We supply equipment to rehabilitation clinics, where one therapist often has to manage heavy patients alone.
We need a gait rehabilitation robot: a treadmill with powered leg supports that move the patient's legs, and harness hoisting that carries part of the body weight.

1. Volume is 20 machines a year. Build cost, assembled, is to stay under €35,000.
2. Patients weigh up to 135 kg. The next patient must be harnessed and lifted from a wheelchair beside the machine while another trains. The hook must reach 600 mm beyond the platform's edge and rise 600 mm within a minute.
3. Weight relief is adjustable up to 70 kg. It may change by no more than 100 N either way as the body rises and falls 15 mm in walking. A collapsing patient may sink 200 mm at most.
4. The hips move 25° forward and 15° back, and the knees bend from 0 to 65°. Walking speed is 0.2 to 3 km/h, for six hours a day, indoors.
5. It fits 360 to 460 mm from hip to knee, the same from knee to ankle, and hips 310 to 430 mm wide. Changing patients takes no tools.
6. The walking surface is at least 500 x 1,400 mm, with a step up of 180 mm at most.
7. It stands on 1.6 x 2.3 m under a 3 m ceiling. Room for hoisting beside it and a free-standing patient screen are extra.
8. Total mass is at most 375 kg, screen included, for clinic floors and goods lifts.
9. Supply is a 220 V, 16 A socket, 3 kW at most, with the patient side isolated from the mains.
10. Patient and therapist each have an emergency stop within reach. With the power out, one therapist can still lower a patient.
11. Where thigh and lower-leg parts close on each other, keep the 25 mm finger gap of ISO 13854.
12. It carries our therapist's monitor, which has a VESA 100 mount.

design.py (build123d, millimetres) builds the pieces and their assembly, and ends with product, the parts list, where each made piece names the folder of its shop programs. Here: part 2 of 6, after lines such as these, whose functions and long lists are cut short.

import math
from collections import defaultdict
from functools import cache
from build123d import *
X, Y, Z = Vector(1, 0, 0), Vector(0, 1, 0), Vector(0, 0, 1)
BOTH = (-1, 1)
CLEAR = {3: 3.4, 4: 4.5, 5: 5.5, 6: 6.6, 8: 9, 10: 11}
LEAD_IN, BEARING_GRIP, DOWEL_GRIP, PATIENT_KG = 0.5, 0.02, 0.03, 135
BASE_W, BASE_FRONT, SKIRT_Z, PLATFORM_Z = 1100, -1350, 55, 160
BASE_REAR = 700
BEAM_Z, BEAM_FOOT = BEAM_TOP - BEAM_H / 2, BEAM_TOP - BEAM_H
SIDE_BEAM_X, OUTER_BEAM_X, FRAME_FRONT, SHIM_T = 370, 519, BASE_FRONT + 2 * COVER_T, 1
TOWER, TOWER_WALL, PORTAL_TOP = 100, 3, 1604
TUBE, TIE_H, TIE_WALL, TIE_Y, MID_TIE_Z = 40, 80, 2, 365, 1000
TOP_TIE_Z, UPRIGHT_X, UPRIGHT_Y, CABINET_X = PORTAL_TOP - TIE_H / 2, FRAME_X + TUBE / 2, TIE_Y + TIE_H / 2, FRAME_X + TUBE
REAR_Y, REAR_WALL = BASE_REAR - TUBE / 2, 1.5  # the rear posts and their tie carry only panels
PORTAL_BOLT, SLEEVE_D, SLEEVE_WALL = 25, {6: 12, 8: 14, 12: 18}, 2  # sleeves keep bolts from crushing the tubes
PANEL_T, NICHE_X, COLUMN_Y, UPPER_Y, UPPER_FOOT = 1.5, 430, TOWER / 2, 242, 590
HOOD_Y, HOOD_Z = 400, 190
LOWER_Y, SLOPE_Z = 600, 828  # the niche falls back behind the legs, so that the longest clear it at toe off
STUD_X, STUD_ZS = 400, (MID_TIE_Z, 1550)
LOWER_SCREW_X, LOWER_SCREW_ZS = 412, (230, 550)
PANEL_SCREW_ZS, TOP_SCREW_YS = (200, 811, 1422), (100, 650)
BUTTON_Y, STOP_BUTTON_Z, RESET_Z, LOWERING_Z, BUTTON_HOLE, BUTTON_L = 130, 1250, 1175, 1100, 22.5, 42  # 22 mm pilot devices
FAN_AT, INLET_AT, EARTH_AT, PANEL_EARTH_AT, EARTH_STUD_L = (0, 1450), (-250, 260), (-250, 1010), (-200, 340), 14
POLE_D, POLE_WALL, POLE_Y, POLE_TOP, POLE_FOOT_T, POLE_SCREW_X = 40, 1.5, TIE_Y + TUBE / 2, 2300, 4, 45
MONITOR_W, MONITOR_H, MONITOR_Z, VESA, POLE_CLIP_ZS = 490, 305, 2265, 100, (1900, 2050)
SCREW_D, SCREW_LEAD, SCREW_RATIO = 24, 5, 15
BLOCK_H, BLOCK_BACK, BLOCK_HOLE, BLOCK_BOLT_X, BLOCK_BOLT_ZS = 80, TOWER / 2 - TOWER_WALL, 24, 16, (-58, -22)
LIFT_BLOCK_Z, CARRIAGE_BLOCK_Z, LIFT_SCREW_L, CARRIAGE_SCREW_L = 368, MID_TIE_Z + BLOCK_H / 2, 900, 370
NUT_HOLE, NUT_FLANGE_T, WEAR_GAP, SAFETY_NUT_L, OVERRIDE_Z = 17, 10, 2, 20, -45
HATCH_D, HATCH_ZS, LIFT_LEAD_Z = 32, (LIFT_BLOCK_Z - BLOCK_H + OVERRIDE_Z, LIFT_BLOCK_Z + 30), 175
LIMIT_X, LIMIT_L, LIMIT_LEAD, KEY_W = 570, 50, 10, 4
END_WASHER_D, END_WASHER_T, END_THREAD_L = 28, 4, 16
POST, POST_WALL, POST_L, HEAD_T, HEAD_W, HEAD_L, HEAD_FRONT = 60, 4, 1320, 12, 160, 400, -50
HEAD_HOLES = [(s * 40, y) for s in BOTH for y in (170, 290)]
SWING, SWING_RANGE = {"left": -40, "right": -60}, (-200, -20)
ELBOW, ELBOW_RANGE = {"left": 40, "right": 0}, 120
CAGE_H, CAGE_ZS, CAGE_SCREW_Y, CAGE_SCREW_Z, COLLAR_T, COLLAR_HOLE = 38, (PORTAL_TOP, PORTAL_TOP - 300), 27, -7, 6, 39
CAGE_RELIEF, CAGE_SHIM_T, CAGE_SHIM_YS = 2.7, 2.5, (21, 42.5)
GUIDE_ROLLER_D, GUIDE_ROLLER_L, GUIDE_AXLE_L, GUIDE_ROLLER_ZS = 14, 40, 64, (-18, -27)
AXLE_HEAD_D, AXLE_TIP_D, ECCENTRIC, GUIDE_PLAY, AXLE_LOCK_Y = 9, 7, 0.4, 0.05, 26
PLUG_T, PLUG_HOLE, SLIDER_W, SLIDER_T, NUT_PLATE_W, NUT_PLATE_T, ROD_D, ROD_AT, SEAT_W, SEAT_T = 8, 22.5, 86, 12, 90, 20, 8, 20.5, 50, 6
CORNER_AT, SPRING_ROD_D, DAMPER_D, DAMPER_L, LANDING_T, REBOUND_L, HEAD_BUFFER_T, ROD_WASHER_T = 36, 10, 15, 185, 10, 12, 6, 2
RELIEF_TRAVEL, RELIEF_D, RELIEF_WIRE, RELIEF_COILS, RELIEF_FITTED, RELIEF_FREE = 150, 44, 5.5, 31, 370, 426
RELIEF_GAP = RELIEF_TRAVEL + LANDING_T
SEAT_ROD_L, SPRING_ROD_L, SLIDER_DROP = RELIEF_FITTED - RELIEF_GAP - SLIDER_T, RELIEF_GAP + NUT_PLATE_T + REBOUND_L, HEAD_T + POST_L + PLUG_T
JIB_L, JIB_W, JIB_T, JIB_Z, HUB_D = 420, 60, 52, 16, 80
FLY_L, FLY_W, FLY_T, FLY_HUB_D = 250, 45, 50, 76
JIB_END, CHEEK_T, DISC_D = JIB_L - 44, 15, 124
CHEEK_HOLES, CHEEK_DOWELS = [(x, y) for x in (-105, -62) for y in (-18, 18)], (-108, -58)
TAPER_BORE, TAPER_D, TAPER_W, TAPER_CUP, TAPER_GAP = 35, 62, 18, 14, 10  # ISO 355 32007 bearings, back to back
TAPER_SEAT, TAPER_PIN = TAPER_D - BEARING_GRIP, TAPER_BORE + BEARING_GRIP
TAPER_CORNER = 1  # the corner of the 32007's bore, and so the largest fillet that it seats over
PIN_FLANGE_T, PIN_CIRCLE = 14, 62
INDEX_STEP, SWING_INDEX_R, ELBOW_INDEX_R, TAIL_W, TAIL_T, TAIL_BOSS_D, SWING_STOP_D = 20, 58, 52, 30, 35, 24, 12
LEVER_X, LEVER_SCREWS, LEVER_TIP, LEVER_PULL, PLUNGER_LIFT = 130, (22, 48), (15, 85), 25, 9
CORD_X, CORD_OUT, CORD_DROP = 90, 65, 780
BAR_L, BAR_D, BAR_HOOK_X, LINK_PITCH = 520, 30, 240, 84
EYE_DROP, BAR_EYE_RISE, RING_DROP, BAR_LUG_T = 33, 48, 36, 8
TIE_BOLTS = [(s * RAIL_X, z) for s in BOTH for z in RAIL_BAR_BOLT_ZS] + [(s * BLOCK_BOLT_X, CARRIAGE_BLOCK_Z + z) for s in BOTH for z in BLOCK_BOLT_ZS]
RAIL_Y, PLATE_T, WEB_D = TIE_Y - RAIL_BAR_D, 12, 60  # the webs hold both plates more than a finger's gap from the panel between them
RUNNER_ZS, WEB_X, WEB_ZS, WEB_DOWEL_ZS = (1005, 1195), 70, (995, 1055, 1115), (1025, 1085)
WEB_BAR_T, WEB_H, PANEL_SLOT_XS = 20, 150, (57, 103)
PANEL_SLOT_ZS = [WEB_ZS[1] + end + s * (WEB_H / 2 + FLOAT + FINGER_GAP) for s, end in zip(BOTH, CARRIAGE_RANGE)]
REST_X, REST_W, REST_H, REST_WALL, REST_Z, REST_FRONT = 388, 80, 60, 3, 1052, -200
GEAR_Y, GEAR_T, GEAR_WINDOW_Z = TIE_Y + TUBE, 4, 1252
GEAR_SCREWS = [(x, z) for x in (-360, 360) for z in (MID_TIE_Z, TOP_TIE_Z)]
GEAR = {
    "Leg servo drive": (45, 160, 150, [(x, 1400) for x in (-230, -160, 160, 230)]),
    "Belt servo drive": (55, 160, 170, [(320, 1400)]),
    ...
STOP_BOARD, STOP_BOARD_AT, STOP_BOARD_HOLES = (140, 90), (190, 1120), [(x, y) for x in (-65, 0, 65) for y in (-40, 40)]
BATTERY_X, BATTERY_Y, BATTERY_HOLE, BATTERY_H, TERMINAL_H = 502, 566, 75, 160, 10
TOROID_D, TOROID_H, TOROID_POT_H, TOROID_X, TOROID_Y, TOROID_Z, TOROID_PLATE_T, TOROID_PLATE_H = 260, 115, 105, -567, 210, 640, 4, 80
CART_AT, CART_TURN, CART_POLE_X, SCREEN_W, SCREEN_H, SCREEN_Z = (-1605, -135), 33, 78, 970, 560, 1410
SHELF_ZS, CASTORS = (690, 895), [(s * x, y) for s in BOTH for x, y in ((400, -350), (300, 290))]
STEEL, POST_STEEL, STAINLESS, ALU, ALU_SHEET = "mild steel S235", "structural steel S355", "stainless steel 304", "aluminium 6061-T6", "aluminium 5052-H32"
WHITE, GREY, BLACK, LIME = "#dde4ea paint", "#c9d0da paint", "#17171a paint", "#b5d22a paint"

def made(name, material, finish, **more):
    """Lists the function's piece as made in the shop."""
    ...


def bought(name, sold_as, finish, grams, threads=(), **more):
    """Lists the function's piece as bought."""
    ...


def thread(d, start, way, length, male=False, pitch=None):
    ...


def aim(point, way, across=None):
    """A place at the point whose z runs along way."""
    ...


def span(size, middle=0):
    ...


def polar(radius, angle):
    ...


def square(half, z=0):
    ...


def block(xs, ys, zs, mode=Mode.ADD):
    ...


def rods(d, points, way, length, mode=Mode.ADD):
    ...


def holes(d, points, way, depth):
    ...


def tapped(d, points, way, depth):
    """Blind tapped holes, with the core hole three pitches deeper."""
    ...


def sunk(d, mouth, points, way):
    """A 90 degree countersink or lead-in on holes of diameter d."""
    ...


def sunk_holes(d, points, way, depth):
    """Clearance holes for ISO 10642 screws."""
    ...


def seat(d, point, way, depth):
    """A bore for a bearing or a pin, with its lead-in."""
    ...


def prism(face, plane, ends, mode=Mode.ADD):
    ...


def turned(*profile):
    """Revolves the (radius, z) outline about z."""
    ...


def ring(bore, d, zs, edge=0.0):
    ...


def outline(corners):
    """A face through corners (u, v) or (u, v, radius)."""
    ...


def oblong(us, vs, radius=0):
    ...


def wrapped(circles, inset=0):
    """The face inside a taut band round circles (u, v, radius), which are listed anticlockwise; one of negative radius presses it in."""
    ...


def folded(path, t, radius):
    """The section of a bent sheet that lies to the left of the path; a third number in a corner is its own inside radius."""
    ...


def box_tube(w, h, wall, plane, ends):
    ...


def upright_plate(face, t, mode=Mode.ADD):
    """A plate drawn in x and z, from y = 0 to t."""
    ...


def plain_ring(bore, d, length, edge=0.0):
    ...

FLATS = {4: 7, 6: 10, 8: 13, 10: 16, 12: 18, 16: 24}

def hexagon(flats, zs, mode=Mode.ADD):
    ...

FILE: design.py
@made("Upper panel", ALU_SHEET, WHITE)
def make_upper_panel():
    with BuildPart() as part:
        prism(folded([(0, PORTAL_TOP), (0, SLOPE_Z), (SLOPE_Z - UPPER_FOOT, UPPER_FOOT), (LOWER_Y - UPPER_Y, UPPER_FOOT)], PANEL_T, 2), Plane.YZ, span(2 * NICHE_X - 2))
        for s in BOTH:  # slots for the carriage's webs and cables
            upright_plate(oblong([s * x for x in PANEL_SLOT_XS], PANEL_SLOT_ZS, 5), PANEL_T, Mode.SUBTRACT)
        holes(6, [(s * STUD_X, 0, z) for s in BOTH for z in STUD_ZS], Y, PANEL_T)
    return part.part


BRUSH_HOLDER_T = 4


@bought("Slot brush", "self-adhesive strip brush, nylon bristles 46 long, cut to length", "white plastic", 45, material="PA6", flexible=True)
def make_slot_brush():
    """Shuts a slot of the upper panel from behind."""
    (tips, root), (low, high) = PANEL_SLOT_XS, PANEL_SLOT_ZS
    with BuildPart() as part:  # the bristles are drawn as a sheet that has parted round web and cables
        block((root, root + 10), span(BRUSH_HOLDER_T), (low, high))
        for zs in ((low, WEB_ZS[1] - WEB_H / 2), (WEB_ZS[1] + WEB_H / 2, high)):
            block((tips, root), span(1), zs)
    return part.part


@made("Lower panel", ALU_SHEET, GREY)
def make_lower_panel():
    with BuildPart() as part:
        prism(folded([(0, UPPER_FOOT - 0.5), (0, HOOD_Z), (HOOD_Y - LOWER_Y, HOOD_Z), (HOOD_Y - LOWER_Y, PLATFORM_Z + 1)], PANEL_T, 2), Plane.YZ, span(2 * NICHE_X - 6))
        holes(5, [(s * LOWER_SCREW_X, 0, z) for s in BOTH for z in LOWER_SCREW_ZS], Y, PANEL_T)
    return part.part


SIDE_SCREWS = [(y, z) for y in (UPRIGHT_Y, REAR_Y) for z in PANEL_SCREW_ZS] + [(TOP_SCREW_YS[0], PORTAL_TOP - TUBE / 2)]
BACK_SCREWS = [(s * UPRIGHT_X, z) for s in BOTH for z in PANEL_SCREW_ZS] + [(0, BEAM_Z), (0, PORTAL_TOP - TUBE / 2)]
FAN_SCREWS = [(FAN_AT[0] + x, FAN_AT[1] + z) for x, z, _ in square(52.5)]


@made("Side panel", ALU_SHEET, WHITE)
def make_side_panel():
    with BuildPart() as part:
        prism(oblong((COLUMN_Y + 14, BASE_REAR), (SKIRT_Z, PORTAL_TOP), 2), Plane.YZ, span(PANEL_T))
        with BuildSketch(Plane.YZ):
            with Locations(*SIDE_SCREWS):
                Circle(2.5)
            with Locations((UPRIGHT_Y, BEAM_Z - PORTAL_BOLT), (UPRIGHT_Y, BEAM_Z + PORTAL_BOLT), (REAR_Y, BEAM_Z)):
                Circle(13)
            with Locations(*[(BUTTON_Y, z) for z in (STOP_BUTTON_Z, RESET_Z, LOWERING_Z)]):
                Circle(BUTTON_HOLE / 2)
            with Locations((TOROID_Y, 420), (555, 420)), GridLocations(80, 14, 2, 10):
                SlotOverall(60, 5)
        extrude(amount=PANEL_T, both=True, mode=Mode.SUBTRACT)
    return part.part


@made("Back panel", ALU_SHEET, WHITE)
def make_back_panel():
    with BuildPart() as part:
        upright_plate(oblong(span(2 * (CABINET_X + PANEL_T)), (SKIRT_Z, PORTAL_TOP), 2), PANEL_T)
        with BuildSketch(Plane.XZ):
            with Locations(PANEL_EARTH_AT, *BACK_SCREWS, *FAN_SCREWS, *[(INLET_AT[0] + s * 36, INLET_AT[1]) for s in BOTH]):
                Circle(2.5)
            with Locations(FAN_AT), GridLocations(0, 9, 1, 10):
                SlotOverall(90, 5)
            with Locations(INLET_AT):
                RectangleRounded(57, 35, 2)
        extrude(amount=-PANEL_T, mode=Mode.SUBTRACT)
    return part.part


TOP_GROMMETS = [(0, POLE_Y + 60), (-500, 110), (500, 110)]


@made("Top cover", ALU_SHEET, WHITE)
def make_top_cover():
    out = CABINET_X + PANEL_T
    half = [(NICHE_X, UPPER_Y, 2), (NICHE_X, COLUMN_Y + 0.5, 2), (out, COLUMN_Y + 0.5, 2), (out, BASE_REAR + PANEL_T, 2)]
    with BuildPart() as part:
        prism(outline(half + [(-x, y, r) for x, y, r in half[::-1]]), Plane.XY, (0, PANEL_T))
        holes(5, [(s * UPRIGHT_X, y, 0) for s in BOTH for y in TOP_SCREW_YS], Z, PANEL_T)
        holes(7, [(s * POLE_SCREW_X, POLE_Y, 0) for s in BOTH], Z, PANEL_T)
        holes(16, [(x, y, 0) for x, y in TOP_GROMMETS], Z, PANEL_T)
    return part.part


def grommet(hole, bore, sheet):
    r = hole / 2
    with BuildPart() as part:
        turned((bore / 2, -2), (r + 0.5, -2), (r + 0.5, 0), (r, 0), (r, sheet), (r + 2, sheet), (r + 2, sheet + 2), (bore / 2, sheet + 2))
    return part.part


@bought("Grommet", "rubber grommet 16 x 10", "black rubber", 2, material="rubber")
def make_grommet():
    return grommet(16, 10, PANEL_T)


@bought("Cord grip", "snap-in strain-relief grommet 16 for 9 cable", "black rubber", 2, material="rubber")
def make_cord_grip():
    return grommet(16, 9, PANEL_T)


@bought("Plate grommet", "rubber grommet 18 x 14 for 12 plate", "black rubber", 3, material="rubber")
def make_plate_grommet():
    return grommet(18, 14, PLATE_T)


@bought("Wall grommet", "rubber grommet 16 x 10 for 3 wall", "black rubber", 2, material="rubber")
def make_wall_grommet():
    return grommet(16, 10, TOWER_WALL)


@bought("Hatch plug", "rubber blanking plug 32 for 3 wall", "white plastic", 8, material="rubber")
def make_hatch_plug():
    return grommet(HATCH_D, 0, TOWER_WALL)


@bought("Blanking plug", "rubber blanking plug 22.5 for 3 wall", "white plastic", 4, material="rubber")
def make_blanking_plug():
    return grommet(BUTTON_HOLE, 0, REST_WALL)


@bought("Small grommet", "rubber grommet 7 x 4", "black rubber", 0.3, material="rubber")
def make_small_grommet():
    return grommet(7, 4.2, 2)


@made("Monitor pole", STEEL, BLACK)
def make_monitor_pole():
    with BuildPart() as part:
        box_tube(POLE_D, POLE_D, POLE_WALL, Plane.XY, (0, POLE_TOP - PORTAL_TOP - PANEL_T - POLE_FOOT_T))
    return part.part


@made("Pole foot", STEEL, BLACK)
def make_pole_foot():
    with BuildPart() as part:
        prism(oblong(span(120), span(60), 8), Plane.XY, (0, POLE_FOOT_T))
        holes(7, [(s * POLE_SCREW_X, 0, 0) for s in BOTH], Z, POLE_FOOT_T)
    return part.part


@bought("Pole clip", f"sprung cable clip for {POLE_D} square tube", "black plastic", 12, material="PA6")
def make_pole_clip():
    with BuildPart() as part:
        prism(oblong(span(POLE_D + 6), (-POLE_D / 2 - 3, POLE_D / 2 + 14), 6), Plane.XY, span(16))
        prism(oblong(span(POLE_D), span(POLE_D), 2 * POLE_WALL), Plane.XY, span(16), Mode.SUBTRACT)
        block((0, POLE_D), span(POLE_D), span(16), Mode.SUBTRACT)
        block((-4.5, POLE_D), span(9, POLE_D / 2 + 7), span(16), Mode.SUBTRACT)
    return part.part


@made("Monitor plate", STEEL, BLACK)
def make_monitor_plate():
    with BuildPart() as part:
        upright_plate(oblong(span(VESA + 20), span(VESA + 20), 8), 3)
        holes(CLEAR[4], [(x, 0, z) for x, z, _ in square(VESA / 2)], Y, 3)  # VESA 100
    return part.part


@bought("Monitor", "21.5 inch monitor 24 V 25 W with camera, VESA 100", "#1c2230 plastic", 3200, [thread(4, (x, 0, z), -Y, 10) for x, z, _ in square(VESA / 2)])
def make_monitor():
    with BuildPart() as part:
        prism(oblong(span(MONITOR_W), span(MONITOR_H), 6), Plane.XZ, (20, 38))
        prism(oblong(span(300), span(200), 30), Plane.XZ, (0, 20))
        block(span(MONITOR_W - 26), (-38, -36), span(MONITOR_H - 26), Mode.SUBTRACT)
        prism(oblong(span(110), (MONITOR_H / 2 - 5, MONITOR_H / 2 + 14), 4), Plane.XZ, (20, 38))
        holes(4, [(x, 0, z) for x, z, _ in square(VESA / 2)], -Y, 10)
    return part.part


@bought("Monitor glass", "21.5 inch monitor 24 V 25 W with camera, VESA 100", "#8fd0e8 plastic", 300)
def make_monitor_glass():
    with BuildPart() as part:
        block(span(MONITOR_W - 26), (-37, -36), span(MONITOR_H - 26))
    return part.part


# ---------------------------------------------------------------- electrics

def gear_screws(name):
    _, h, _, spots = GEAR[name]
    return [(x, z + s * (h / 2 + 7)) for x, z in spots for s in BOTH]


@made("Gear plate", ALU_SHEET, "aluminium")
def make_gear_plate():
    with BuildPart() as part:
        upright_plate(oblong(span(770), (MID_TIE_Z - 36, TOP_TIE_Z + 20), 5), GEAR_T)
        for x in (-240, 0, 240):
            upright_plate(oblong(span(200, x), span(90, GEAR_WINDOW_Z), 15), GEAR_T, Mode.SUBTRACT)
        holes(16, [(x, 0, z) for x, z in TIE_BOLTS], Y, GEAR_T)
        holes(5, [(x, 0, z) for x, z in [*GEAR_SCREWS, EARTH_AT]], Y, GEAR_T)
        holes(4, [(x, 0, z) for name in GEAR for x, z in gear_screws(name)], Y, GEAR_T)
        holes(4.2, [(STOP_BOARD_AT[0] + x, 0, STOP_BOARD_AT[1] + z) for x, z in STOP_BOARD_HOLES], Y, GEAR_T)
    return part.part


def gear_unit(name):
    """A cased unit with two ears, and a row of terminals on its face."""
    w, h, d, _ = GEAR[name]
    with BuildPart() as part:
        upright_plate(oblong(span(w), span(h), 3), d)
        block(span(w - 10), (0, 3), span(h + 28))
        block(span(20), (d, d + 10), span(h - 20))
        holes(CLEAR[4], [(0, 0, s * (h / 2 + 7)) for s in BOTH], Y, 3)
    return part.part


@bought("Leg servo drive", "servo drive 220 V 400 W, 2.8 A, 9 A peak, with 24 V logic supply, DC bus terminals, brake output and encoder input", "dark grey plastic", 900)
def make_leg_servo_drive():
    return gear_unit("Leg servo drive")


@bought("Belt servo drive", "servo drive 220 V 750 W, 5.5 A, 17 A peak, with 24 V logic supply, DC bus terminals and braking chopper", "dark grey plastic", 1300)
def make_belt_servo_drive():
    return gear_unit("Belt servo drive")


@bought("Brake resistor", "aluminium-clad braking resistor 50 ohm 100 W", "aluminium", 250)
def make_brake_resistor():
    return gear_unit("Brake resistor")


@bought("Motion controller", "fanless EtherCAT motion controller 24 V 30 W with two load cell inputs, four RS-485 ports with 12 V sensor supply, and pendant port", "black paint", 1500)
def make_motion_controller():
    return gear_unit("Motion controller")


@bought("Screw driver", "DC driver 24 V with 15 A fuse, current limit, brake output, and Hall, limit and jog inputs", "black paint", 300)
def make_screw_driver():
    return gear_unit("Screw driver")


@bought("Power supply", "power supply 220 V to 24 V 40 A with battery charger", "aluminium", 1900)
def make_power_supply():
    return gear_unit("Power supply")


@bought("Mains filter", "medical mains filter 250 V 16 A", "steel", 350)
def make_mains_filter():
    return gear_unit("Mains filter")


@bought("Fuse block", "fuse block 24 V with fuses of 35 A, 5 A, 5 A and 2 A", "grey plastic", 180)
def make_fuse_block():
    return gear_unit("Fuse block")


@bought("Contactor", "three-pole contactor 38 A, coil 24 V, with mirror contact", "grey plastic", 480)
def make_contactor():
    return gear_unit("Contactor")


@bought("Safety relay", "two-channel safety relay 24 V 2 W with force-guided contacts, feedback loop and monitored reset", "#e0c020 plastic", 200)
def make_safety_relay():
    return gear_unit("Safety relay")


@bought("Transformer", f"toroidal isolating transformer 220 V 3 kVA, {TOROID_D} x {TOROID_H}, potted centre for M10, with inrush limiter, thermal cut-out and fused terminal box", "dark grey plastic", 23000)
def make_transformer():
    """Hangs on edge by its centre bolt, whose nut lies on the sunk potting; z = 0 is its rubber pad."""
    r = TOROID_D / 2
    with BuildPart() as part:
        turned((CLEAR[10] / 2, 0), (r, 0, 25), (r, TOROID_H, 25), (40, TOROID_H), (40, TOROID_POT_H), (CLEAR[10] / 2, TOROID_POT_H))
        block((r - 20, r + 2 * TERMINAL_H), span(100), span(60, TOROID_H / 2))
    return part.part


@made("Transformer plate", STEEL, WHITE)
def make_transformer_plate():
    """Spans from the left tower to its upright."""
    with BuildPart() as part:
        block((-TOROID_PLATE_T, 0), (COLUMN_Y, TIE_Y), span(TOROID_PLATE_H))
        holes(CLEAR[10], [(0, TOROID_Y, 0)], -X, TOROID_PLATE_T)
    return part.part


@bought("Battery", "lead battery module 24 V 7 Ah with fuse", "black plastic", 5000)
def make_battery():
    """Stands in the right column; its foot reaches across the outer and side beams."""
    with BuildPart() as part:
        block((SIDE_BEAM_X - 12 - BATTERY_X, 64), span(2 * BATTERY_HOLE + 24), (0, 3))
        prism(oblong(span(128), span(126), 6), Plane.XY, (0, BATTERY_H))
        block(span(60), span(20), (BATTERY_H, BATTERY_H + TERMINAL_H))
        holes(CLEAR[6], [(x - BATTERY_X, s * BATTERY_HOLE, 0) for x in (SIDE_BEAM_X, OUTER_BEAM_X) for s in BOTH], Z, 3)
    return part.part


@made("Stop board", "FR4", "green")
def make_stop_board():
    with BuildPart() as part:
        block(span(STOP_BOARD[0]), span(STOP_BOARD[1]), (0, 1.6))
        holes(3.2, [(x, y, 0) for x, y in STOP_BOARD_HOLES], Z, 1.6)
    return part.part


@bought("Fan", "fan 120 x 25, 24 V 3 W", "black plastic", 160, [thread(4, (x, 0, z), -Y, 10) for x, z, _ in square(52.5)])
def make_fan():
    with BuildPart() as part:
        prism(oblong(span(120), span(120), 6), Plane.XZ, (0, 25))
        holes(114, [(0, 0, 0)], -Y, 25)
        rods(44, [(0, 0, 0)], -Y, 25)
        block(span(118), (-25, -22), span(6))
        block(span(6), (-25, -22), span(118))
        holes(4, [(x, 0, z) for x, z, _ in square(52.5)], -Y, 10)
    return part.part


@bought("Mains inlet", "IEC C20 inlet with two-pole switch and 16 A breaker", "black plastic", 110, [thread(4, (s * 36, 0, 0), -Y, 8) for s in BOTH])
def make_mains_inlet():
    with BuildPart() as part:
        prism(oblong(span(56), span(34), 2), Plane.XZ, (-4, 40))
        prism(oblong(span(84), span(42), 4), Plane.XZ, (0, 8))
        block((-25, 5), (-14, 4), span(22), Mode.SUBTRACT)
        block((11, 23), (4, 7), span(20))
        holes(4, [(s * 36, 0, 0) for s in BOTH], -Y, 8)
    return part.part


def earth_post():
    rods(5, [(0, 0, 0)], Z, EARTH_STUD_L)
    rods(10, [(0, 0, 0)], Z, 3)
    hexagon(8, (3, 7))


@bought("Frame earth stud", "weld-on earth stud M5 with toothed lock washer, ring lug and nut", "steel", 6, material=STEEL)
def make_frame_earth_stud():
    with BuildPart() as part:
        earth_post()
    return part.part


@bought("Earth stud", "self-clinching earth stud M5 with toothed lock washer, ring lug and nut", "brass", 6, material="brass")
def make_earth_stud():
    with BuildPart() as part:
        rods(5.08, [(0, 0, 0)], -Z, PANEL_T)  # knurled
        earth_post()
    return part.part


PILOT_THREAD = [thread(22, (0, 0, 0), -Z, 12, True, 1)]


def pilot_device(*head):
    """A 22 mm panel device with the (radius, z) outline of its head."""
    with BuildPart() as part:
        turned((0, -BUTTON_L), (10, -BUTTON_L), (10, -12), (11, -12), (11, 0), (15, 0), (15, 8), *head)
    return part.part


@bought("Stop button", "emergency stop button 22 mm, head 40, two NC contacts", "#c81e1e plastic", 60, PILOT_THREAD)
def make_stop_button():
    return pilot_device((9, 8), (9, 16), (20, 16), (20, 26, 4), (0, 28))


@bought("Reset button", "push button 22 mm, one NO contact", "#1f5fc8 plastic", 35, PILOT_THREAD)
def make_reset_button():
    return pilot_device((11, 8), (11, 11), (0, 11))


@bought("Lowering button", "shrouded hold-to-run push button 22 mm, one NO contact", "#e0c020 plastic", 40, PILOT_THREAD)
def make_lowering_button():
    return pilot_device((15, 16), (12, 16), (12, 12), (0, 12))


@bought("Pendant socket", "panel socket 22 mm with locking plug, eight poles", "black plastic", 40, PILOT_THREAD)
def make_pendant_socket():
    return pilot_device((10, 8), (10, 24), (5, 30), (0, 30))


@bought("Pendant", "hand pendant 24 V 4 W with touch panel and hold-to-run keys", "dark grey plastic", 380)
def make_pendant():
    """The therapist raises and lowers lifts and carriage with it, and sets, starts and halts the gait."""
    with BuildPart() as part:
        prism(oblong(span(90), (0, 200), 10), Plane.YZ, (3.5, 31.5))
        block((30.5, 32), span(72), (100, 188), Mode.SUBTRACT)
        rods(14, [(31.5, y, z) for y in (-26, 0, 26) for z in (62, 84)], X, 2)
    return part.part


@bought("Pendant holster", "self-adhesive wall holster for a hand pendant", "black plastic", 60)
def make_pendant_holster():
    with BuildPart() as part:
        block((0, 35), span(97), (-3, 50))
        block((0, 3), span(97), (0, 120))
        block((3, 32), span(91), (0, 50), Mode.SUBTRACT)
        block((10, 35), span(12), (-3, 50), Mode.SUBTRACT)
    return part.part


@bought("Hand crank", "hand crank with 8 mm hexagon, throw 100", "zinc steel", 160)
def make_hand_crank():
    with BuildPart() as part:
        hexagon(8, (-90, -70))
        rods(10, [(0, 0, -70)], Z, 100)
        block((-8, 108), span(16), (30, 34))
        rods(16, [(100, 0, 34)], Z, 70)
    return part.part


@bought("Crank clip", "self-adhesive tool clip 10", "black plastic", 6)
def make_crank_clip():
    with BuildPart() as part:
        block((0, 2), span(30), span(50))
        block((0, 15), span(13), span(50))
        holes(10, [(12, 0, -25)], Z, 50)
    return part.part


@bought("Button nut", "ring nut M22 x 1", "black plastic", 4, [thread(22, (0, 0, 0), Z, 6, pitch=1)])
def make_button_nut():
    return plain_ring(22, 29, 6)


@bought("Limit switch", "inductive limit switch M8 x 1 x 50, 24 V, flush, 3 mm on any metal", "nickel", 20, [thread(8, (0, 0, 0), Z, LIMIT_L, True, 1)])
def make_limit_switch():
    return plain_ring(0, 8, LIMIT_L)


# ---------------------------------------------------------------- screen cart

CART = "mobile screen cart with twin poles, two shelves and four castors"
SCREEN = "43 inch screen 220 V 70 W, VESA 400 x 200"
SCREEN_SCREWS = square(100)


@bought("Cart", CART, BLACK, 17000, material="steel")
def make_cart():
    with BuildPart() as part:
        prism(oblong(span(600), span(130), 25), Plane.XY, (95, 150))
        for x, y in CASTORS:
            root = Vector(math.copysign(255, x), 0)
            reach = (Vector(x, y) - root).length
            side = Plane(origin=root, x_dir=Vector(x, y) - root, z_dir=(Vector(x, y) - root).cross(Z))
            prism(outline([(0, 100), (reach / 2, 100, 400), (reach + 25, 78), (reach + 25, 115, 15), (reach / 2, 148, 400), (0, 148)]), side, span(56))
            rods(24, [(x, y, 55)], Z, 40)
            rods(70, [(x + k, y + 15, 35) for k in (-24, 8)], X, 16)  # twin wheels
            rods(62, [(x - 8, y + 15, 35)], X, 16)
            prism(outline([(y, 52), (y, 62), (y - 46, 50), (y - 46, 45)]), Plane.YZ, span(14, x))  # brake pedal
        rods(20, [(s * 190, -65, 122) for s in BOTH], -Y, 5)  # heads of the legs' bolts
        rods(50, [(s * CART_POLE_X, 0, 150) for s in BOTH], Z, SCREEN_Z)
        prism(outline([(-CART_POLE_X, 150), (CART_POLE_X, 150), (CART_POLE_X, 260), (45, 200, 20), (-45, 200, 20), (-CART_POLE_X, 260)]), Plane.XZ, span(30))  # web between the poles' feet
        block(span(2 * CART_POLE_X), span(20), span(24, 740))
        for z in SHELF_ZS:
            prism(oblong(span(480), (-290, 30), 30), Plane.XY, span(16, z))
            rods(62, [(s * CART_POLE_X, 0, z - 50) for s in BOTH], Z, 50)
            for s in BOTH:  # brackets
                prism(outline([(0, z), (-250, z), (-250, z - 16), (0, z - 45)]), Plane.YZ, span(12, s * CART_POLE_X))
        block(span(440), (-30, -24), span(260, SCREEN_Z))
        holes(7, [(2 * x, -30, SCREEN_Z + z) for x, z, _ in SCREEN_SCREWS], Y, 6)
    return part.part


@bought("Screen", SCREEN, "#241c22 plastic", 7000, [thread(6, (2 * x, 0, z), -Y, 12) for x, z, _ in SCREEN_SCREWS])
def make_screen():
    with BuildPart() as part:
        prism(oblong(span(SCREEN_W), span(SCREEN_H), 5), Plane.XZ, (28, 46))
        prism(oblong(span(700), (-SCREEN_H / 2 + 20, 150), 30), Plane.XZ, (0, 28))
        block(span(SCREEN_W - 22), (-46, -44), span(SCREEN_H - 22), Mode.SUBTRACT)
        holes(6, [(2 * x, 0, z) for x, z, _ in SCREEN_SCREWS], -Y, 12)
    return part.part


@bought("Screen glass", SCREEN, "#cfd98a plastic", 1000)
def make_screen_glass():
    with BuildPart() as part:
        block(span(SCREEN_W - 22), (-45, -44), span(SCREEN_H - 22))
    return part.part


# ---------------------------------------------------------------- screw drive of lifts and carriage

@made("Screw block", ALU, "aluminium")
def make_screw_block():
    """Its corners leave room for a lift's dampers and spring rods to pass."""
    half = [(32, -32, 8), (32, 26, 4), (24, 35, 12), (24, BLOCK_BACK, 1)]
    with BuildPart() as part:
        prism(outline(half + [(-x, y, r) for x, y, r in half[::-1]]), Plane.XY, (-BLOCK_H, 0))
        holes(34, [(0, 0, 0)], -Z, BLOCK_H)
        seat(40, (0, 0, 0), -Z, 17.5)  # 3203 bearing
        sunk(34, 35, [(0, 0, -BLOCK_H)], Z)
        tapped(5, square(BLOCK_HOLE), -Z, 11)
        tapped(5, square(BLOCK_HOLE, -BLOCK_H), Z, 11)
        tapped(8, [(s * BLOCK_BOLT_X, BLOCK_BACK, z) for s in BOTH for z in BLOCK_BOLT_ZS], -Y, 16)
        holes(10, [(0, -32, -57)], Y, 32)  # the key reaches the coupling here
    return part.part


@made("Block cap", STAINLESS, "stainless steel")
def make_block_cap():
    with BuildPart() as part:
        prism(oblong(span(64), span(64), 8), Plane.XY, (0, 3))
        holes(35, [(0, 0, 0)], Z, 3)
        holes(CLEAR[5], square(BLOCK_HOLE), Z, 3)
    return part.part


THRUST = "double-row angular contact bearing 3203 2RS 17x40x17.5"


@bought("Thrust bearing inner", THRUST, "steel", 35)
def make_thrust_bearing_inner():
    return plain_ring(17, 29, 17.5)


@bought("Thrust bearing outer", THRUST, "steel", 60)
def make_thrust_bearing_outer():
    return plain_ring(29.1, 40, 17.5, LEAD_IN)


@bought("Shaft nut", "shaft lock nut KM3, M17 x 1", "steel", 13, [thread(17, (0, 0, 0), Z, 5, pitch=1)])
def make_shaft_nut():
    return plain_ring(17, 28, 5, LEAD_IN)


@bought("Coupling", "clamp coupling 30 x 35, bores 12, with keyways", "aluminium", 60)
def make_coupling():
    with BuildPart() as part:
        ring(12, 30, (0, 35), LEAD_IN)
        block((0, 7.8), span(KEY_W), (0, 35), Mode.SUBTRACT)  # DIN 6885
    return part.part


GEARMOTOR = "DC gear motor 24 V 200 W 3000 rpm, 15:1, with Hall encoder, holding brake and manual override"


@bought("Gearmotor", GEARMOTOR, BLACK, 2400)
def make_gearmotor():
    with BuildPart() as part:
        prism(oblong(span(62), span(62), 6), Plane.XY, (-8, 0))
        rods(57, [(0, 0, 0)], -Z, 170)
        rods(33.95, [(0, 0, 0)], Z, 3)
        rods(20, [(-31, 0, OVERRIDE_Z)], X, 62)
        for s in BOTH:  # a crank in either socket turns the output past the brake
            prism(outline([polar(4.7, 60 * k) for k in range(6)]), Plane.YZ.shift_origin((0, 0, OVERRIDE_Z)), span(16, s * 23), Mode.SUBTRACT)
        holes(CLEAR[5], square(BLOCK_HOLE), -Z, 8)
        holes(12.1, [(0, 0, 3)], -Z, 33)
    return part.part


@bought("Gearmotor shaft", GEARMOTOR, "steel", 54)
def make_gearmotor_shaft():
    with BuildPart() as part:
        ring(0, 12, (-30, 31), LEAD_IN)
        block((0, 7.5), span(KEY_W), (16, 30))  # key
    return part.part


def lead_screw(length):
    with BuildPart() as part:
        turned((0, -44), (5.5, -44), (6, -43.5), (6, -26), (8.5, -26), (8.5, 0), (SCREW_D / 2, 0), (SCREW_D / 2, length - 2), (SCREW_D / 2 - 2, length), (0, length))
        block((0, 7.5), span(KEY_W), (-43, -29))  # key
    return part.part


def lead_nut():
    with BuildPart() as part:
        ring(SCREW_D + 0.1, 60, (-NUT_FLANGE_T, 0))
        ring(SCREW_D + 0.1, 31.9, (0, 35))
        holes(CLEAR[6], square(NUT_HOLE), -Z, NUT_FLANGE_T)
    return part.part


LIFT_SCREW = f"trapezoidal lead screw Tr24x5 x {LIFT_SCREW_L} with machined end, bronze flange nut and safety nut"
CARRIAGE_SCREW = f"trapezoidal lead screw Tr24x5 x {CARRIAGE_SCREW_L} with machined ends and bronze flange nut"
SCREW_END = [thread(17, (0, 0, -17.5), -Z, 8.5, True, 1)]


@bought("Lift screw", LIFT_SCREW, "steel", 2630, SCREW_END)
def make_lift_screw():
    return lead_screw(LIFT_SCREW_L)

@bought("Lift nut", LIFT_SCREW, "bronze", 400)
def make_lift_nut():
    """Two dogs take the safety nut along; it carries only once the main nut's thread has worn through."""
    top = -NUT_FLANGE_T - WEAR_GAP
    with BuildPart() as part:
        add(lead_nut())
        ring(SCREW_D + 0.1, 37, (top - SAFETY_NUT_L, top))
        rods(4, [(s * 15, 0, top) for s in BOTH], Z, WEAR_GAP)
    return part.part


@bought("Carriage screw", CARRIAGE_SCREW, "steel", 1110, [*SCREW_END, thread(10, (0, 0, CARRIAGE_SCREW_L), -Z, END_THREAD_L)])
def make_carriage_screw():
    with BuildPart() as part:
        add(lead_screw(CARRIAGE_SCREW_L))
        tapped(10, [(0, 0, CARRIAGE_SCREW_L)], -Z, END_THREAD_L)
    return part.part


@bought("End washer", f"heavy washer DIN 6340 10.5 x {END_WASHER_D} x {END_WASHER_T}", "blackened steel", 17, material="steel")
def make_end_washer():
    """Stops the carriage's nut at the top of its screw, should it run past the limit switch."""
    return plain_ring(10.5, END_WASHER_D, END_WASHER_T)


@bought("Carriage nut", CARRIAGE_SCREW, "bronze", 300)
def make_carriage_nut():
    return lead_nut()


# ---------------------------------------------------------------- post and jib

PLUG_SPOTS, DAMPER_SPOTS, COLLAR_SPOTS = ([(s * k, s * k) for s in BOTH] for k in (PLUG_HOLE, CORNER_AT, COLLAR_HOLE))
SEAT_SPOTS, ROD_SPOTS = ([(s * k, -s * k) for s in BOTH] for k in (ROD_AT, CORNER_AT))
GUIDE_AT, CAGE_SIDES = (POST + GUIDE_ROLLER_D) / 2 + GUIDE_PLAY, (CAGE_RELIEF - BLOCK_BACK, BLOCK_BACK)
GUIDE_AXLES = [Rot(0, 0, 90 * k) * aim((GUIDE_AT, 0, GUIDE_ROLLER_ZS[k % 2]), Y, -Z) for k in range(4)]
AXLE_LOCK = aim((AXLE_HEAD_D / 2 + 6, 0, AXLE_LOCK_Y), X)


@made("Nut plate", ALU, "aluminium")
def make_nut_plate():
    with BuildPart() as part:
        prism(oblong(span(NUT_PLATE_W), span(NUT_PLATE_W), 8), Plane.XY, (0, NUT_PLATE_T))
        holes(100, [(0, -NUT_PLATE_W / 2 - 47, 0)], Z, NUT_PLATE_T)  # clears the tower's seam
        seat(32, (0, 0, 0), Z, NUT_PLATE_T)
        holes(6, [Vector(p).rotate(Axis.Z, 45) for p in square(NUT_HOLE)], Z, NUT_PLATE_T)
        holes(10, [(*p, 0) for p in PLUG_SPOTS], Z, NUT_PLATE_T)  # the driver reaches the slider's screws here
        holes(12, [(*p, 0) for p in DAMPER_SPOTS], Z, NUT_PLATE_T)
        holes(SPRING_ROD_D + 0.5, [(*p, 0) for p in ROD_SPOTS], Z, NUT_PLATE_T)
    return part.part


def tie_rod(length, d=ROD_D):
    with BuildPart() as part:
        ring(0, d, (0, length), LEAD_IN)
        tapped(d // 2, [(0, 0, 0)], Z, 12)
        tapped(d // 2, [(0, 0, length)], -Z, 12)
    return part.part


@made("Spring rod", "stainless steel 303", "stainless steel")
def make_spring_rod():
    """Hangs from the slider through the nut plate, and keeps it from turning and the post from lifting off."""
    return tie_rod(SPRING_ROD_L, SPRING_ROD_D)


@made("Seat rod", "stainless steel 303", "stainless steel")
def make_seat_rod():
    """Hangs the post's foot from the spring seat."""
    return tie_rod(SEAT_ROD_L)


def leaf(width):
    """A square with two corners rounded away for the plug's screws."""
    half = width / 2
    return outline([(half, half, half), (-half, half, 5), (-half, -half, half), (half, -half, 5)])


@made("Spring seat", STAINLESS, "stainless steel")
def make_spring_seat():
    """Lies on the relief spring, inside the post."""
    with BuildPart() as part:
        prism(leaf(SEAT_W), Plane.XY, (0, SEAT_T))
        holes(28, [(0, 0, 0)], Z, SEAT_T)
        holes(CLEAR[4], [(*p, 0) for p in SEAT_SPOTS], Z, SEAT_T)
    return part.part


@made("Relief spring", "spring steel", "blackened steel")
def make_relief_spring():
    return plain_ring(RELIEF_D - 2 * RELIEF_WIRE, RELIEF_D, RELIEF_FITTED)


# Two dampers let the gait's 0.1 m/s pass, and hold a collapsing patient, or a post that is let go, to 0.35 m/s.
DAMPER = f"unpressurised hydraulic damper 6/{DAMPER_D} for continuous duty, stroke 160, free to 0.15 m/s, 800 N at 0.4 m/s both ways, M12 neck, M5 rod"


@bought("Damper tube", DAMPER, BLACK, 110, [thread(12, (0, 0, 0), Z, 14, True)])
def make_damper_tube():
    with BuildPart() as part:
        turned((0, -DAMPER_L), (DAMPER_D / 2, -DAMPER_L), (DAMPER_D / 2, 0), (6, 0), (6, 14), (3.05, 14), (3.05, 5 - DAMPER_L), (0, 5 - DAMPER_L))
    return part.part


@bought("Damper rod", DAMPER, "chrome", 48, [thread(5, (0, 0, 0), Z, 10, True)])
def make_damper_rod():
    low = -RELIEF_GAP - NUT_PLATE_T - 20
    with BuildPart() as part:
        turned((0, low), (3, low), (3, 0), (2.5, 0), (2.5, 10), (0, 10))
    return part.part


@made("Landing ring", "rubber NBR", "black rubber")
def make_landing_ring():
    """The slider lands on it beyond 80 kg."""
    return plain_ring(RELIEF_D + 2, RELIEF_D + 12, LANDING_T)


@made("Rebound sleeve", "rubber NBR", "black rubber")
def make_rebound_sleeve():
    """Shut in on its rod, between the washer and the nut plate."""
    return plain_ring(SPRING_ROD_D, DAMPER_D, REBOUND_L)


@bought("Rod washer", f"heavy washer DIN 7349 5.3 x {DAMPER_D} x {ROD_WASHER_T}", "zinc steel", 2.4, material="steel")
def make_rod_washer():
    return plain_ring(5.3, DAMPER_D, ROD_WASHER_T)


@made("Head buffer", "rubber NBR", "black rubber")
def make_head_buffer():
    """Lies on the slider, and meets the lower cage at the top of the post's way."""
    with BuildPart() as part:
        prism(oblong(span(SLIDER_W), span(SLIDER_W), 6), Plane.XY, (0, HEAD_BUFFER_T))
        prism(oblong(span(POST + 2), span(POST + 2), 8), Plane.XY, (0, HEAD_BUFFER_T), Mode.SUBTRACT)
    return part.part


@made("Post slider", ALU, "aluminium")
def make_post_slider():
    """The post's foot, clear of the tower: spring rods and damper rods hang from its corners."""
    with BuildPart() as part:
        prism(oblong(span(SLIDER_W), span(SLIDER_W), 6), Plane.XY, (0, SLIDER_T))
        holes(RELIEF_D + 2, [(0, 0, 0)], Z, SLIDER_T)
        holes(CLEAR[5], [(*p, 0) for p in ROD_SPOTS], Z, SLIDER_T)
        holes(10, [(*p, SLIDER_T) for p in ROD_SPOTS], -Z, SLIDER_T / 2)
        holes(5, [(*p, 0) for p in DAMPER_SPOTS], Z, SLIDER_T)
        sunk_holes(4, [(*p, 0) for p in SEAT_SPOTS], Z, SLIDER_T)
        sunk_holes(5, [(*p, 0) for p in PLUG_SPOTS], Z, SLIDER_T)
    return part.part


@made("Roller cage", ALU, "aluminium")
def make_roller_cage():
    """Holds a roller against each face of the post; two cages in each tower take the jib's moment.
    It lies on the tower's outer and rear walls, and is small enough for the narrowest tube."""
    with BuildPart() as part:
        prism(oblong(CAGE_SIDES, CAGE_SIDES, 4), Plane.XY, (-CAGE_H, 0))
        prism(oblong(span(POST + 2), span(POST + 2), 8), Plane.XY, (-CAGE_H, 0), Mode.SUBTRACT)
        for sizes in ((TOWER, GUIDE_ROLLER_L + 0.5), (GUIDE_ROLLER_L + 0.5, TOWER)):
            block(*map(span, sizes), (-CAGE_H, -10), Mode.SUBTRACT)
        with Locations(*GUIDE_AXLES):
            for d, way in ((AXLE_HEAD_D, Z), (AXLE_TIP_D, -Z)):
                holes(d, [(0, 0, 0)], way, TOWER / 2)
            holes(4, [(0, 0, AXLE_LOCK_Y)], X, CAGE_H)
        for out, along in ((X, Y), (Y, X)):
            tapped(6, [out * BLOCK_BACK + along * (s * CAGE_SCREW_Y) + Z * CAGE_SCREW_Z for s in BOTH], -out, 11)
        tapped(4, [(*p, 0) for p in COLLAR_SPOTS], -Z, 8)
    return part.part


@made("Cage shim", ALU_SHEET, "aluminium")
def make_cage_shim():
    """Fills the gap from a cage's corner to the tower's front or inner wall, beside the seam; it is cut from the sheet, 1 to 4 thick, that suits the measured bore."""
    with BuildPart() as part:
        prism(oblong(CAGE_SHIM_YS, span(CAGE_H), 1), Plane.XY, (0, CAGE_SHIM_T))
        prism(oblong(span(5.5, GUIDE_AT), span(24), 2), Plane.XY, (0, CAGE_SHIM_T), Mode.SUBTRACT)  # the key reaches the axle here
    return part.part


GUIDE_ROLLER = f"sealed needle-bearing track roller {GUIDE_ROLLER_D} x {GUIDE_ROLLER_L} on a hardened axle, {ECCENTRIC} eccentric, with hexagon socket, 7 kN"


@bought("Guide roller", GUIDE_ROLLER, "steel", 30)
def make_guide_roller():
    with BuildPart() as part:
        ring(8.05, GUIDE_ROLLER_D, span(GUIDE_ROLLER_L), LEAD_IN)
    return part.part


@bought("Guide axle", GUIDE_ROLLER, "steel", 25)
def make_guide_axle():
    """Turned until its roller touches the post, then locked: a pair takes posts of 59.2 to 60.8."""
    end, journal = GUIDE_AXLE_L / 2, GUIDE_ROLLER_L / 2 + 0.25
    with BuildPart() as part:
        ring(0, AXLE_TIP_D - 0.02, (-end, 0), LEAD_IN)
        rods(8, [(ECCENTRIC, 0, -journal)], Z, 2 * journal)
        ring(0, AXLE_HEAD_D - 0.02, (journal, end))
        hexagon(4, (end - 4, end), Mode.SUBTRACT)
    return part.part


@made("Post collar", "acetal (POM)", "white plastic")
def make_post_collar():
    """Shuts the tower round the post, and carries nothing."""
    with BuildPart() as part:
        prism(oblong(span(TOWER), span(TOWER), 2 * TOWER_WALL), Plane.XY, (0, COLLAR_T))
        prism(oblong(span(POST + 1.5), span(POST + 1.5), 8), Plane.XY, (0, COLLAR_T), Mode.SUBTRACT)
        holes(CLEAR[4], [(*p, 0) for p in COLLAR_SPOTS], Z, COLLAR_T)
    return part.part


@made("Post", POST_STEEL, "nickel")
def make_post():
    with BuildPart() as part:
        box_tube(POST, POST, POST_WALL, Plane.XY, (-POST_L, 0))
    return part.part


@made("Post plug", POST_STEEL, "nickel")
def make_post_plug():
    """Flush with the post, so that the cages slide on after welding and plating."""
    with BuildPart() as part:
        prism(oblong(span(POST), span(POST), 2 * POST_WALL), Plane.XY, (0, PLUG_T))
        prism(leaf(SEAT_W + 1), Plane.XY, (0, PLUG_T), Mode.SUBTRACT)
        holes(5, [(*p, 0) for p in PLUG_SPOTS], Z, PLUG_T)
    return part.part


PIN_SCREWS = [polar(PIN_CIRCLE / 2, 45 + 90 * k) for k in range(4)]  # inside the post, clear of its weld
SWING_STOPS = [polar(SWING_INDEX_R, end + 180 + 2 * s * math.degrees(math.asin((TAIL_BOSS_D + SWING_STOP_D) / 4 / SWING_INDEX_R))) for s, end in zip(BOTH, SWING_RANGE)]


@made("Head plate", POST_STEEL, "nickel")
def make_head_plate():
    """As for the left post; turned over, it serves the right one."""
    low = -HEAD_T / 2
    with BuildPart() as part:
        prism(oblong(span(HEAD_W), (HEAD_FRONT, HEAD_FRONT + HEAD_L), 4), Plane.XY, span(HEAD_T))
        holes(20, [(0, 0, low)], Z, HEAD_T)
        holes(8, [(*p, low) for p in PIN_SCREWS], Z, HEAD_T)
        holes(8.2, [(*polar(SWING_INDEX_R, a + 180), low) for a in range(SWING_RANGE[0], SWING_RANGE[1] + 1, INDEX_STEP)], Z, HEAD_T)
        holes(SWING_STOP_D - DOWEL_GRIP, [(*p, low) for p in SWING_STOPS], Z, HEAD_T)
        holes(CLEAR[10], [(*p, low) for p in HEAD_HOLES], Z, HEAD_T)
    return part.part


BEARING_STACK, CUP_SEAT, CUP_SHOULDER = 2 * TAPER_W + TAPER_GAP, TAPER_W + TAPER_GAP + TAPER_CUP, 58


@made("Shoulder pin", "alloy steel 42CrMo4", "nickel")
def make_shoulder_pin():
    top, r = JIB_Z + BEARING_STACK - SHIM_T, TAPER_PIN / 2
    with BuildPart() as part:
        turned((0, -5), (9.5, -5), (9.98, -4.5), (9.98, 0), (HUB_D / 2, 0), (HUB_D / 2, PIN_FLANGE_T), (22, PIN_FLANGE_T), (22, JIB_Z), (r, JIB_Z, TAPER_CORNER), (r, top - 1), (r - 1, top), (0, top))
        tapped(10, [(0, 0, top)], -Z, 20)
        holes(CLEAR[8], [(*p, 0) for p in PIN_SCREWS], Z, PIN_FLANGE_T)
        holes(14, [(*p, PIN_FLANGE_T) for p in PIN_SCREWS], -Z, 7)
    return part.part


TAPER = "tapered roller bearing 32007 35x62x18"


@bought("Jib bearing inner", TAPER, "steel", 140)
def make_jib_bearing_inner():
    with BuildPart() as part:
        ring(TAPER_BORE, 50, (0, TAPER_W))
        sunk(TAPER_BORE, TAPER_BORE + 2 * TAPER_CORNER, [(0, 0, 0)], Z)
    return part.part


@bought("Jib bearing outer", TAPER, "steel", 85)
def make_jib_bearing_outer():
    """z = 0 is the cone's back face."""
    with BuildPart() as part:
        ring(50.1, TAPER_D, (TAPER_W - TAPER_CUP, TAPER_W), LEAD_IN)
    return part.part


@made("Bearing spacer", ALU, "aluminium")
def make_bearing_spacer():
    return plain_ring(54, TAPER_D - 0.2, TAPER_GAP, LEAD_IN)


def round_roots(sketch, centres, radius):
    """Fillets the corners where arms leave the round hubs (u, v, d)."""
    fillet([v for v in sketch.vertices() if any(abs(math.hypot(v.X - u, v.Y - w) - d / 2) < 1e-4 and abs(v.Y - w) > 1e-4 for u, w, d in centres)], radius)


def plunger_seat(x, top):
    holes(12, [(x, 0, top)], -Z, top + JIB_Z)
    tapped(16, [(x, 0, top)], -Z, 22)


@made("Jib arm", ALU, "aluminium")
def make_jib_arm():
    with BuildPart() as part:
        with BuildSketch() as plan:
            Circle(HUB_D / 2)
            Rectangle(JIB_END, JIB_W, align=(Align.MIN, Align.CENTER))
            SlotCenterPoint((-SWING_INDEX_R / 2, 0), (0, 0), TAIL_W)
            round_roots(plan, [(0, 0, HUB_D)], 11)
        extrude(amount=JIB_T)
        block((-HUB_D, JIB_END), span(HUB_D - 2), (0, JIB_T), Mode.INTERSECT)  # flats on the hub for the vise
        block((-HUB_D, -HUB_D / 2 - 1), span(HUB_D), (TAIL_T, JIB_T), Mode.SUBTRACT)
        prism(oblong((CORD_X + 10, JIB_END - 85), span(26), 12), Plane.XY, (14, JIB_T), Mode.SUBTRACT)  # trough for the cables
        holes(CUP_SHOULDER, [(0, 0, 0)], Z, JIB_T)
        seat(TAPER_SEAT, (0, 0, 0), Z, CUP_SEAT)
        rods(TAIL_BOSS_D, [(-SWING_INDEX_R, 0, 0)], -Z, JIB_Z - 1)  # guides the pin down to the plate, and meets the stops
        plunger_seat(-SWING_INDEX_R, TAIL_T)
        holes(10 - DOWEL_GRIP, [(JIB_L + x, 0, 0) for x in CHEEK_DOWELS], Z, JIB_T)
        for z, way in ((0, Z), (JIB_T, -Z)):
            tapped(8, [(JIB_L + x, y, z) for x, y in CHEEK_HOLES], way, 18)
        for s in BOTH:
            tapped(5, [(LEVER_X + x, s * JIB_W / 2, JIB_T / 2) for x in LEVER_SCREWS], Y * -s, 10)
            tapped(8, [(CORD_X, s * JIB_W / 2, JIB_T / 2)], Y * -s, 13)
    return part.part


@made("Shoulder cap", ALU, "aluminium")
def make_shoulder_cap():
    with BuildPart() as part:
        turned((5.5, 0), (23, 0), (23, 7), (HUB_D / 2, 7), (HUB_D / 2, 12), (HUB_D / 2 - 2, 14), (11.2, 14), (5.5, 8.3))
    return part.part


TIP_SCREWS = [polar(32, 120 * k) for k in range(3)]
TIP_FLOOR, TIP_RIM, TIP_LID_T, CELL_LEAD_X, SWIVEL_BEARING_T, CROSS_PIN_Z = 12, 38, 2, -19, 4, 44
TIP_CAP_H = FLY_T + TIP_LID_T - TIP_RIM


@made("Fly arm", ALU, "aluminium")
def make_fly_arm():
    with BuildPart() as part:
        with BuildSketch() as plan:
            with Locations((0, 0), (FLY_L, 0)):
                Circle(FLY_HUB_D / 2)
            Rectangle(FLY_L, FLY_W, align=(Align.MIN, Align.CENTER))
            round_roots(plan, [(0, 0, FLY_HUB_D), (FLY_L, 0, FLY_HUB_D)], 11)
        extrude(amount=FLY_T)
        holes(CUP_SHOULDER, [(0, 0, 0)], Z, FLY_T)
        seat(TAPER_SEAT, (0, 0, 0), Z, CUP_SEAT)
        plunger_seat(ELBOW_INDEX_R, FLY_T)
        block(span(FLY_HUB_D + 1, FLY_L), span(FLY_HUB_D + 1), (TIP_RIM, FLY_T), Mode.SUBTRACT)  # with the cap off, a punch reaches the swivel's cross pin from either end
        holes(51, [(FLY_L, 0, TIP_FLOOR)], Z, FLY_T)  # room of the load cell
        holes(14, [(FLY_L, 0, 0)], Z, TIP_FLOOR)
        tapped(4, [(FLY_L + x, y, TIP_RIM) for x, y in TIP_SCREWS], -Z, 10)
    return part.part


def cheek(d):
    with BuildSketch(mode=Mode.PRIVATE) as plan:
        Circle(d / 2)
        add(oblong((CHEEK_HOLES[0][0] - 15, 0), span(JIB_W), 5))
        round_roots(plan, [(0, 0, d)], 11)
    extrude(plan.sketch, CHEEK_T)
    holes(25, [(0, 0, 0)], Z, CHEEK_T)
    holes(10, [(x, 0, 0) for x in CHEEK_DOWELS], Z, CHEEK_T)
    holes(CLEAR[8], [(x, y, 0) for x, y in CHEEK_HOLES], Z, CHEEK_T)


@made("Elbow cheek", ALU, "aluminium")
def make_elbow_cheek():
    with BuildPart() as part:
        cheek(FLY_HUB_D)
    return part.part


@made("Index disc", ALU, "aluminium")
def make_index_disc():
    with BuildPart() as part:
        cheek(DISC_D)
        holes(8.2, [(*polar(ELBOW_INDEX_R, a), 0) for a in range(-ELBOW_RANGE, ELBOW_RANGE + 1, INDEX_STEP)], Z, CHEEK_T)
    return part.part


@made("Elbow pin", "alloy steel 42CrMo4", "nickel")
def make_elbow_pin():
    r, end, neck = TAPER_PIN / 2, 12.48, BEARING_STACK + 0.5
    with BuildPart() as part:
        turned((0, -CHEEK_T), (12, -CHEEK_T), (end, LEAD_IN - CHEEK_T), (end, 0), (22.5, 0), (22.5, 1), (r, 1), (r, neck - 1), (r - 1, neck), (end, neck),
               (end, JIB_T + CHEEK_T - LEAD_IN), (12, JIB_T + CHEEK_T), (0, JIB_T + CHEEK_T))
    return part.part


@made("Elbow washer", STAINLESS, "stainless steel")
def make_elbow_washer():
    """Faced to suit at assembly, so that the tapered bearings have no play."""
    return plain_ring(25.5, 46, JIB_T - 1 - BEARING_STACK)


PLUNGER = "spring index plunger M16, hardened pin 8, with Bowden cable"


@bought("Plunger body", PLUNGER, "stainless steel", 45, [thread(16, (0, 0, 0), -Z, 18, True)])
def make_plunger_body():
    with BuildPart() as part:
        hexagon(19, (0, 8))
        rods(16, [(0, 0, -18)], Z, 34)
        holes(8.1, [(0, 0, -18)], Z, 18 + PLUNGER_LIFT)
        holes(5.2, [(0, 0, 0)], Z, 16)
    return part.part


@bought("Plunger pin", PLUNGER, "stainless steel", 22)
def make_plunger_pin():
    with BuildPart() as part:
        ring(0, 8, (-58, 0), 1)
    return part.part


@bought("Pin bush", "hardened bush DIN 179 A 8 x 12 x 16", "steel", 8)
def make_pin_bush():
    return plain_ring(8.04, 12, 16, LEAD_IN)


RELEASE = "Bowden release lever for two cables, with return spring"


@bought("Lever base", RELEASE, "stainless steel", 120)
def make_lever_base():
    """z = 0 lies on the jib arm's side; the lever's pivot runs along y."""
    with BuildPart() as part:
        block((-14, 100), span(36), (0, 4))
        block((62, 100), span(30), (0, 34))
        prism(outline([(-14, 0), (14, 0), (12, 32, 10), (-12, 32, 10)]), Plane.XZ, span(24))
        block(span(30), span(16.2), (4, 40), Mode.SUBTRACT)
        rods(6, [(0, -12, 20)], Y, 24)
        holes(CLEAR[5], [(x, 0, 0) for x in LEVER_SCREWS], Z, 4)
        holes(5.2, [(62, s * 5, 27) for s in BOTH], X, 38)
    return part.part


@bought("Release lever", RELEASE, "stainless steel", 80)
def make_release_lever():
    with BuildPart() as part:
        prism(wrapped([(0, 0, 10), (*LEVER_TIP, 6)]), Plane.XZ, span(16))
        holes(4, [(LEVER_TIP[0], -8, LEVER_TIP[1])], Y, 16)  # the pull cord is knotted here
        holes(6.1, [(0, -8, 0)], Y, 16)
    return part.part


@bought("Cord eye", "long-shank guide eye M8", "stainless steel", 50, [thread(8, (0, 0, 0), -Z, 12, True)])
def make_cord_eye():
    with BuildPart() as part:
        turned((0, -12), (4, -12), (4, 0), (7, 0), (7, 4), (5, 6), (5, CORD_OUT - 12), (2, CORD_OUT - 9), (0, CORD_OUT - 9))
        with Locations(aim((0, 0, CORD_OUT), Y, Z)):
            Torus(9, 2.5)
    return part.part


@bought("Cord knob", "pull-cord ball 30", "dark grey plastic", 16)
def make_cord_knob():
    with BuildPart() as part:
        Sphere(15)
        holes(3, [(0, 0, -15)], Z, 30)
    return part.part


@bought("Load cell", "ring load cell 250 kg, 50 x 13 x 15", "stainless steel", 190)
def make_load_cell():
    return plain_ring(13, 50, 15, LEAD_IN)


@bought("Swivel bush", "plain bearing bush 12 x 14 x 12", "bronze", 4, material="bronze")
def make_swivel_bush():
    return plain_ring(12.06, 14, TIP_FLOOR)


@bought("Swivel bearing", "needle thrust bearing AXK 1226 with two AS washers, 12x26x4", "steel", 9)
def make_swivel_bearing():
    return plain_ring(12.1, 26, SWIVEL_BEARING_T)


@bought("Castle nut", "castle nut DIN 935 M12", "stainless steel", 20, [thread(12, (0, 0, 0), Z, 10)])
def make_castle_nut():
    with BuildPart() as part:
        hexagon(FLATS[12], (0, 10))
        rods(16, [(0, 0, 10)], Z, 5)
        holes(12, [(0, 0, 0)], Z, 15)
        with Locations((0, 0, 12.5)), PolarLocations(0, 3, angular_range=180):
            Box(20, 3.5, 5, mode=Mode.SUBTRACT)
    return part.part


@bought("Cross pin", "spring pin ISO 8752 3 x 18", "stainless steel", 0.7)
def make_cross_pin():
    return plain_ring(1.8, 3.04, 18, 0.3)


@made("Tip cap", ALU, "aluminium")
def make_tip_cap():
    r, roof = FLY_HUB_D / 2, TIP_CAP_H - TIP_LID_T
    with BuildPart() as part:
        turned((25, 0), (r, 0), (r, TIP_CAP_H - 1), (r - 1, TIP_CAP_H), (0, TIP_CAP_H), (0, roof), (25, roof))
        holes(CLEAR[4], [(*p, 0) for p in TIP_SCREWS], Z, TIP_CAP_H)
        holes(7, [(CELL_LEAD_X, 0, roof)], Z, TIP_LID_T)
    return part.part


def eye(radius, wire, z):
    with Locations(aim((0, 0, z), Y)):
        Torus(radius, wire / 2)


@bought("Hanger eye", "eye bolt M12 x 49 with pin hole", "stainless steel", 190, [thread(12, (0, 0, 26), Z, 23, True)])
def make_hanger_eye():
    with BuildPart() as part:
        turned((0, -12), (9, -12), (15, -6), (15, 0), (6, 0), (6, 49), (0, 49))
        holes(3, [(0, -6, CROSS_PIN_Z)], Y, 12)
        eye(22, 10, 17 - EYE_DROP - JIB_Z)
    return part.part


@bought("Bar eye", "eye bolt DIN 580 M8, shank 20, with locking patch", "stainless steel", 60, [thread(8, (0, 0, 0), -Z, 20, True)])
def make_bar_eye():
    with BuildPart() as part:
        turned((0, -20), (4, -20), (4, 0), (10, 0), (10, 3), (6, 6), (0, 6))
        eye(13.5, 7, BAR_EYE_RISE - 30)
    return part.part


def wire_loop(face, wire):
    path = (Plane.XZ * face).outer_wire()
    sweep(Face(Wire.make_circle(wire / 2, Plane(origin=path @ 0, z_dir=path % 0))), path)


CARABINER = "screw-gate carabiner 8 x 100, 22 kN"


def carabiner(mode):
    """Hangs with the top of its opening at z = 0, and its gate toward +x."""
    wire_loop(wrapped([(0, -14, 18), (0, 18 - LINK_PITCH, 22)]), 8)
    block((0, 30), span(20), (10 - LINK_PITCH, -10), mode)


@bought("Carabiner", CARABINER, "stainless steel", 65)
def make_carabiner():
    with BuildPart() as part:
        carabiner(Mode.SUBTRACT)
    return part.part


@bought("Carabiner gate", CARABINER, "stainless steel", 32)
def make_carabiner_gate():
    with BuildPart() as part:
        carabiner(Mode.INTERSECT)
        rods(11, [(21, 0, -62)], Z, 18)
    return part.part


@bought("Oval link", "welded oval link 8 x 100, 22 kN", "stainless steel", 85)
def make_oval_link():
    with BuildPart() as part:
        wire_loop(wrapped([(0, -12, 16), (0, 12 - LINK_PITCH, 16)]), 8)
    return part.part


@bought("Strap ring", "welded D ring 50 x 6", "stainless steel", 45)
def make_strap_ring():
    with BuildPart() as part:
        wire_loop(wrapped([(0, -17, 20), (-26, 4 - RING_DROP, 7), (26, 4 - RING_DROP, 7)]), 6)
    return part.part


@made("Spreader bar", ALU, "#e6cdb4 paint")
def make_spreader_bar():
    with BuildPart() as part:
        rods(BAR_D, [(-BAR_L / 2, 0, 0)], X, BAR_L)
        holes(8, [(x, 0, -BAR_D / 2) for x in (-BAR_HOOK_X, BAR_HOOK_X)], Z, BAR_D)
    return part.part


@made("Bar lug", STAINLESS, "stainless steel")
def make_bar_lug():
    """Goes round the spreader bar, so that the patient hangs on no thread and the bar has no hole at its middle."""
    eye_z = BAR_EYE_RISE - 10.5
    with BuildPart() as part:
        prism(wrapped([(0, 0, BAR_D / 2 + 8), (0, eye_z, 19)]), Plane.YZ, span(BAR_LUG_T))
        holes(BAR_D + 0.5, [(-BAR_LUG_T / 2, 0, 0)], X, BAR_LUG_T)
        holes(22, [(-BAR_LUG_T / 2, 0, eye_z)], X, BAR_LUG_T)
        holes(4, [(0, BAR_D / 2 + 8, 0)], -Y, 10)
    return part.part


@bought("Lug collar", "slit clamp collar 30 x 42 x 9 with its screw", "stainless steel", 45)
def make_lug_collar():
    with BuildPart() as part:
        ring(BAR_D, 42, (0, 9), LEAD_IN)
        block((0, 21), span(1.5), (0, 9), Mode.SUBTRACT)
    return part.part
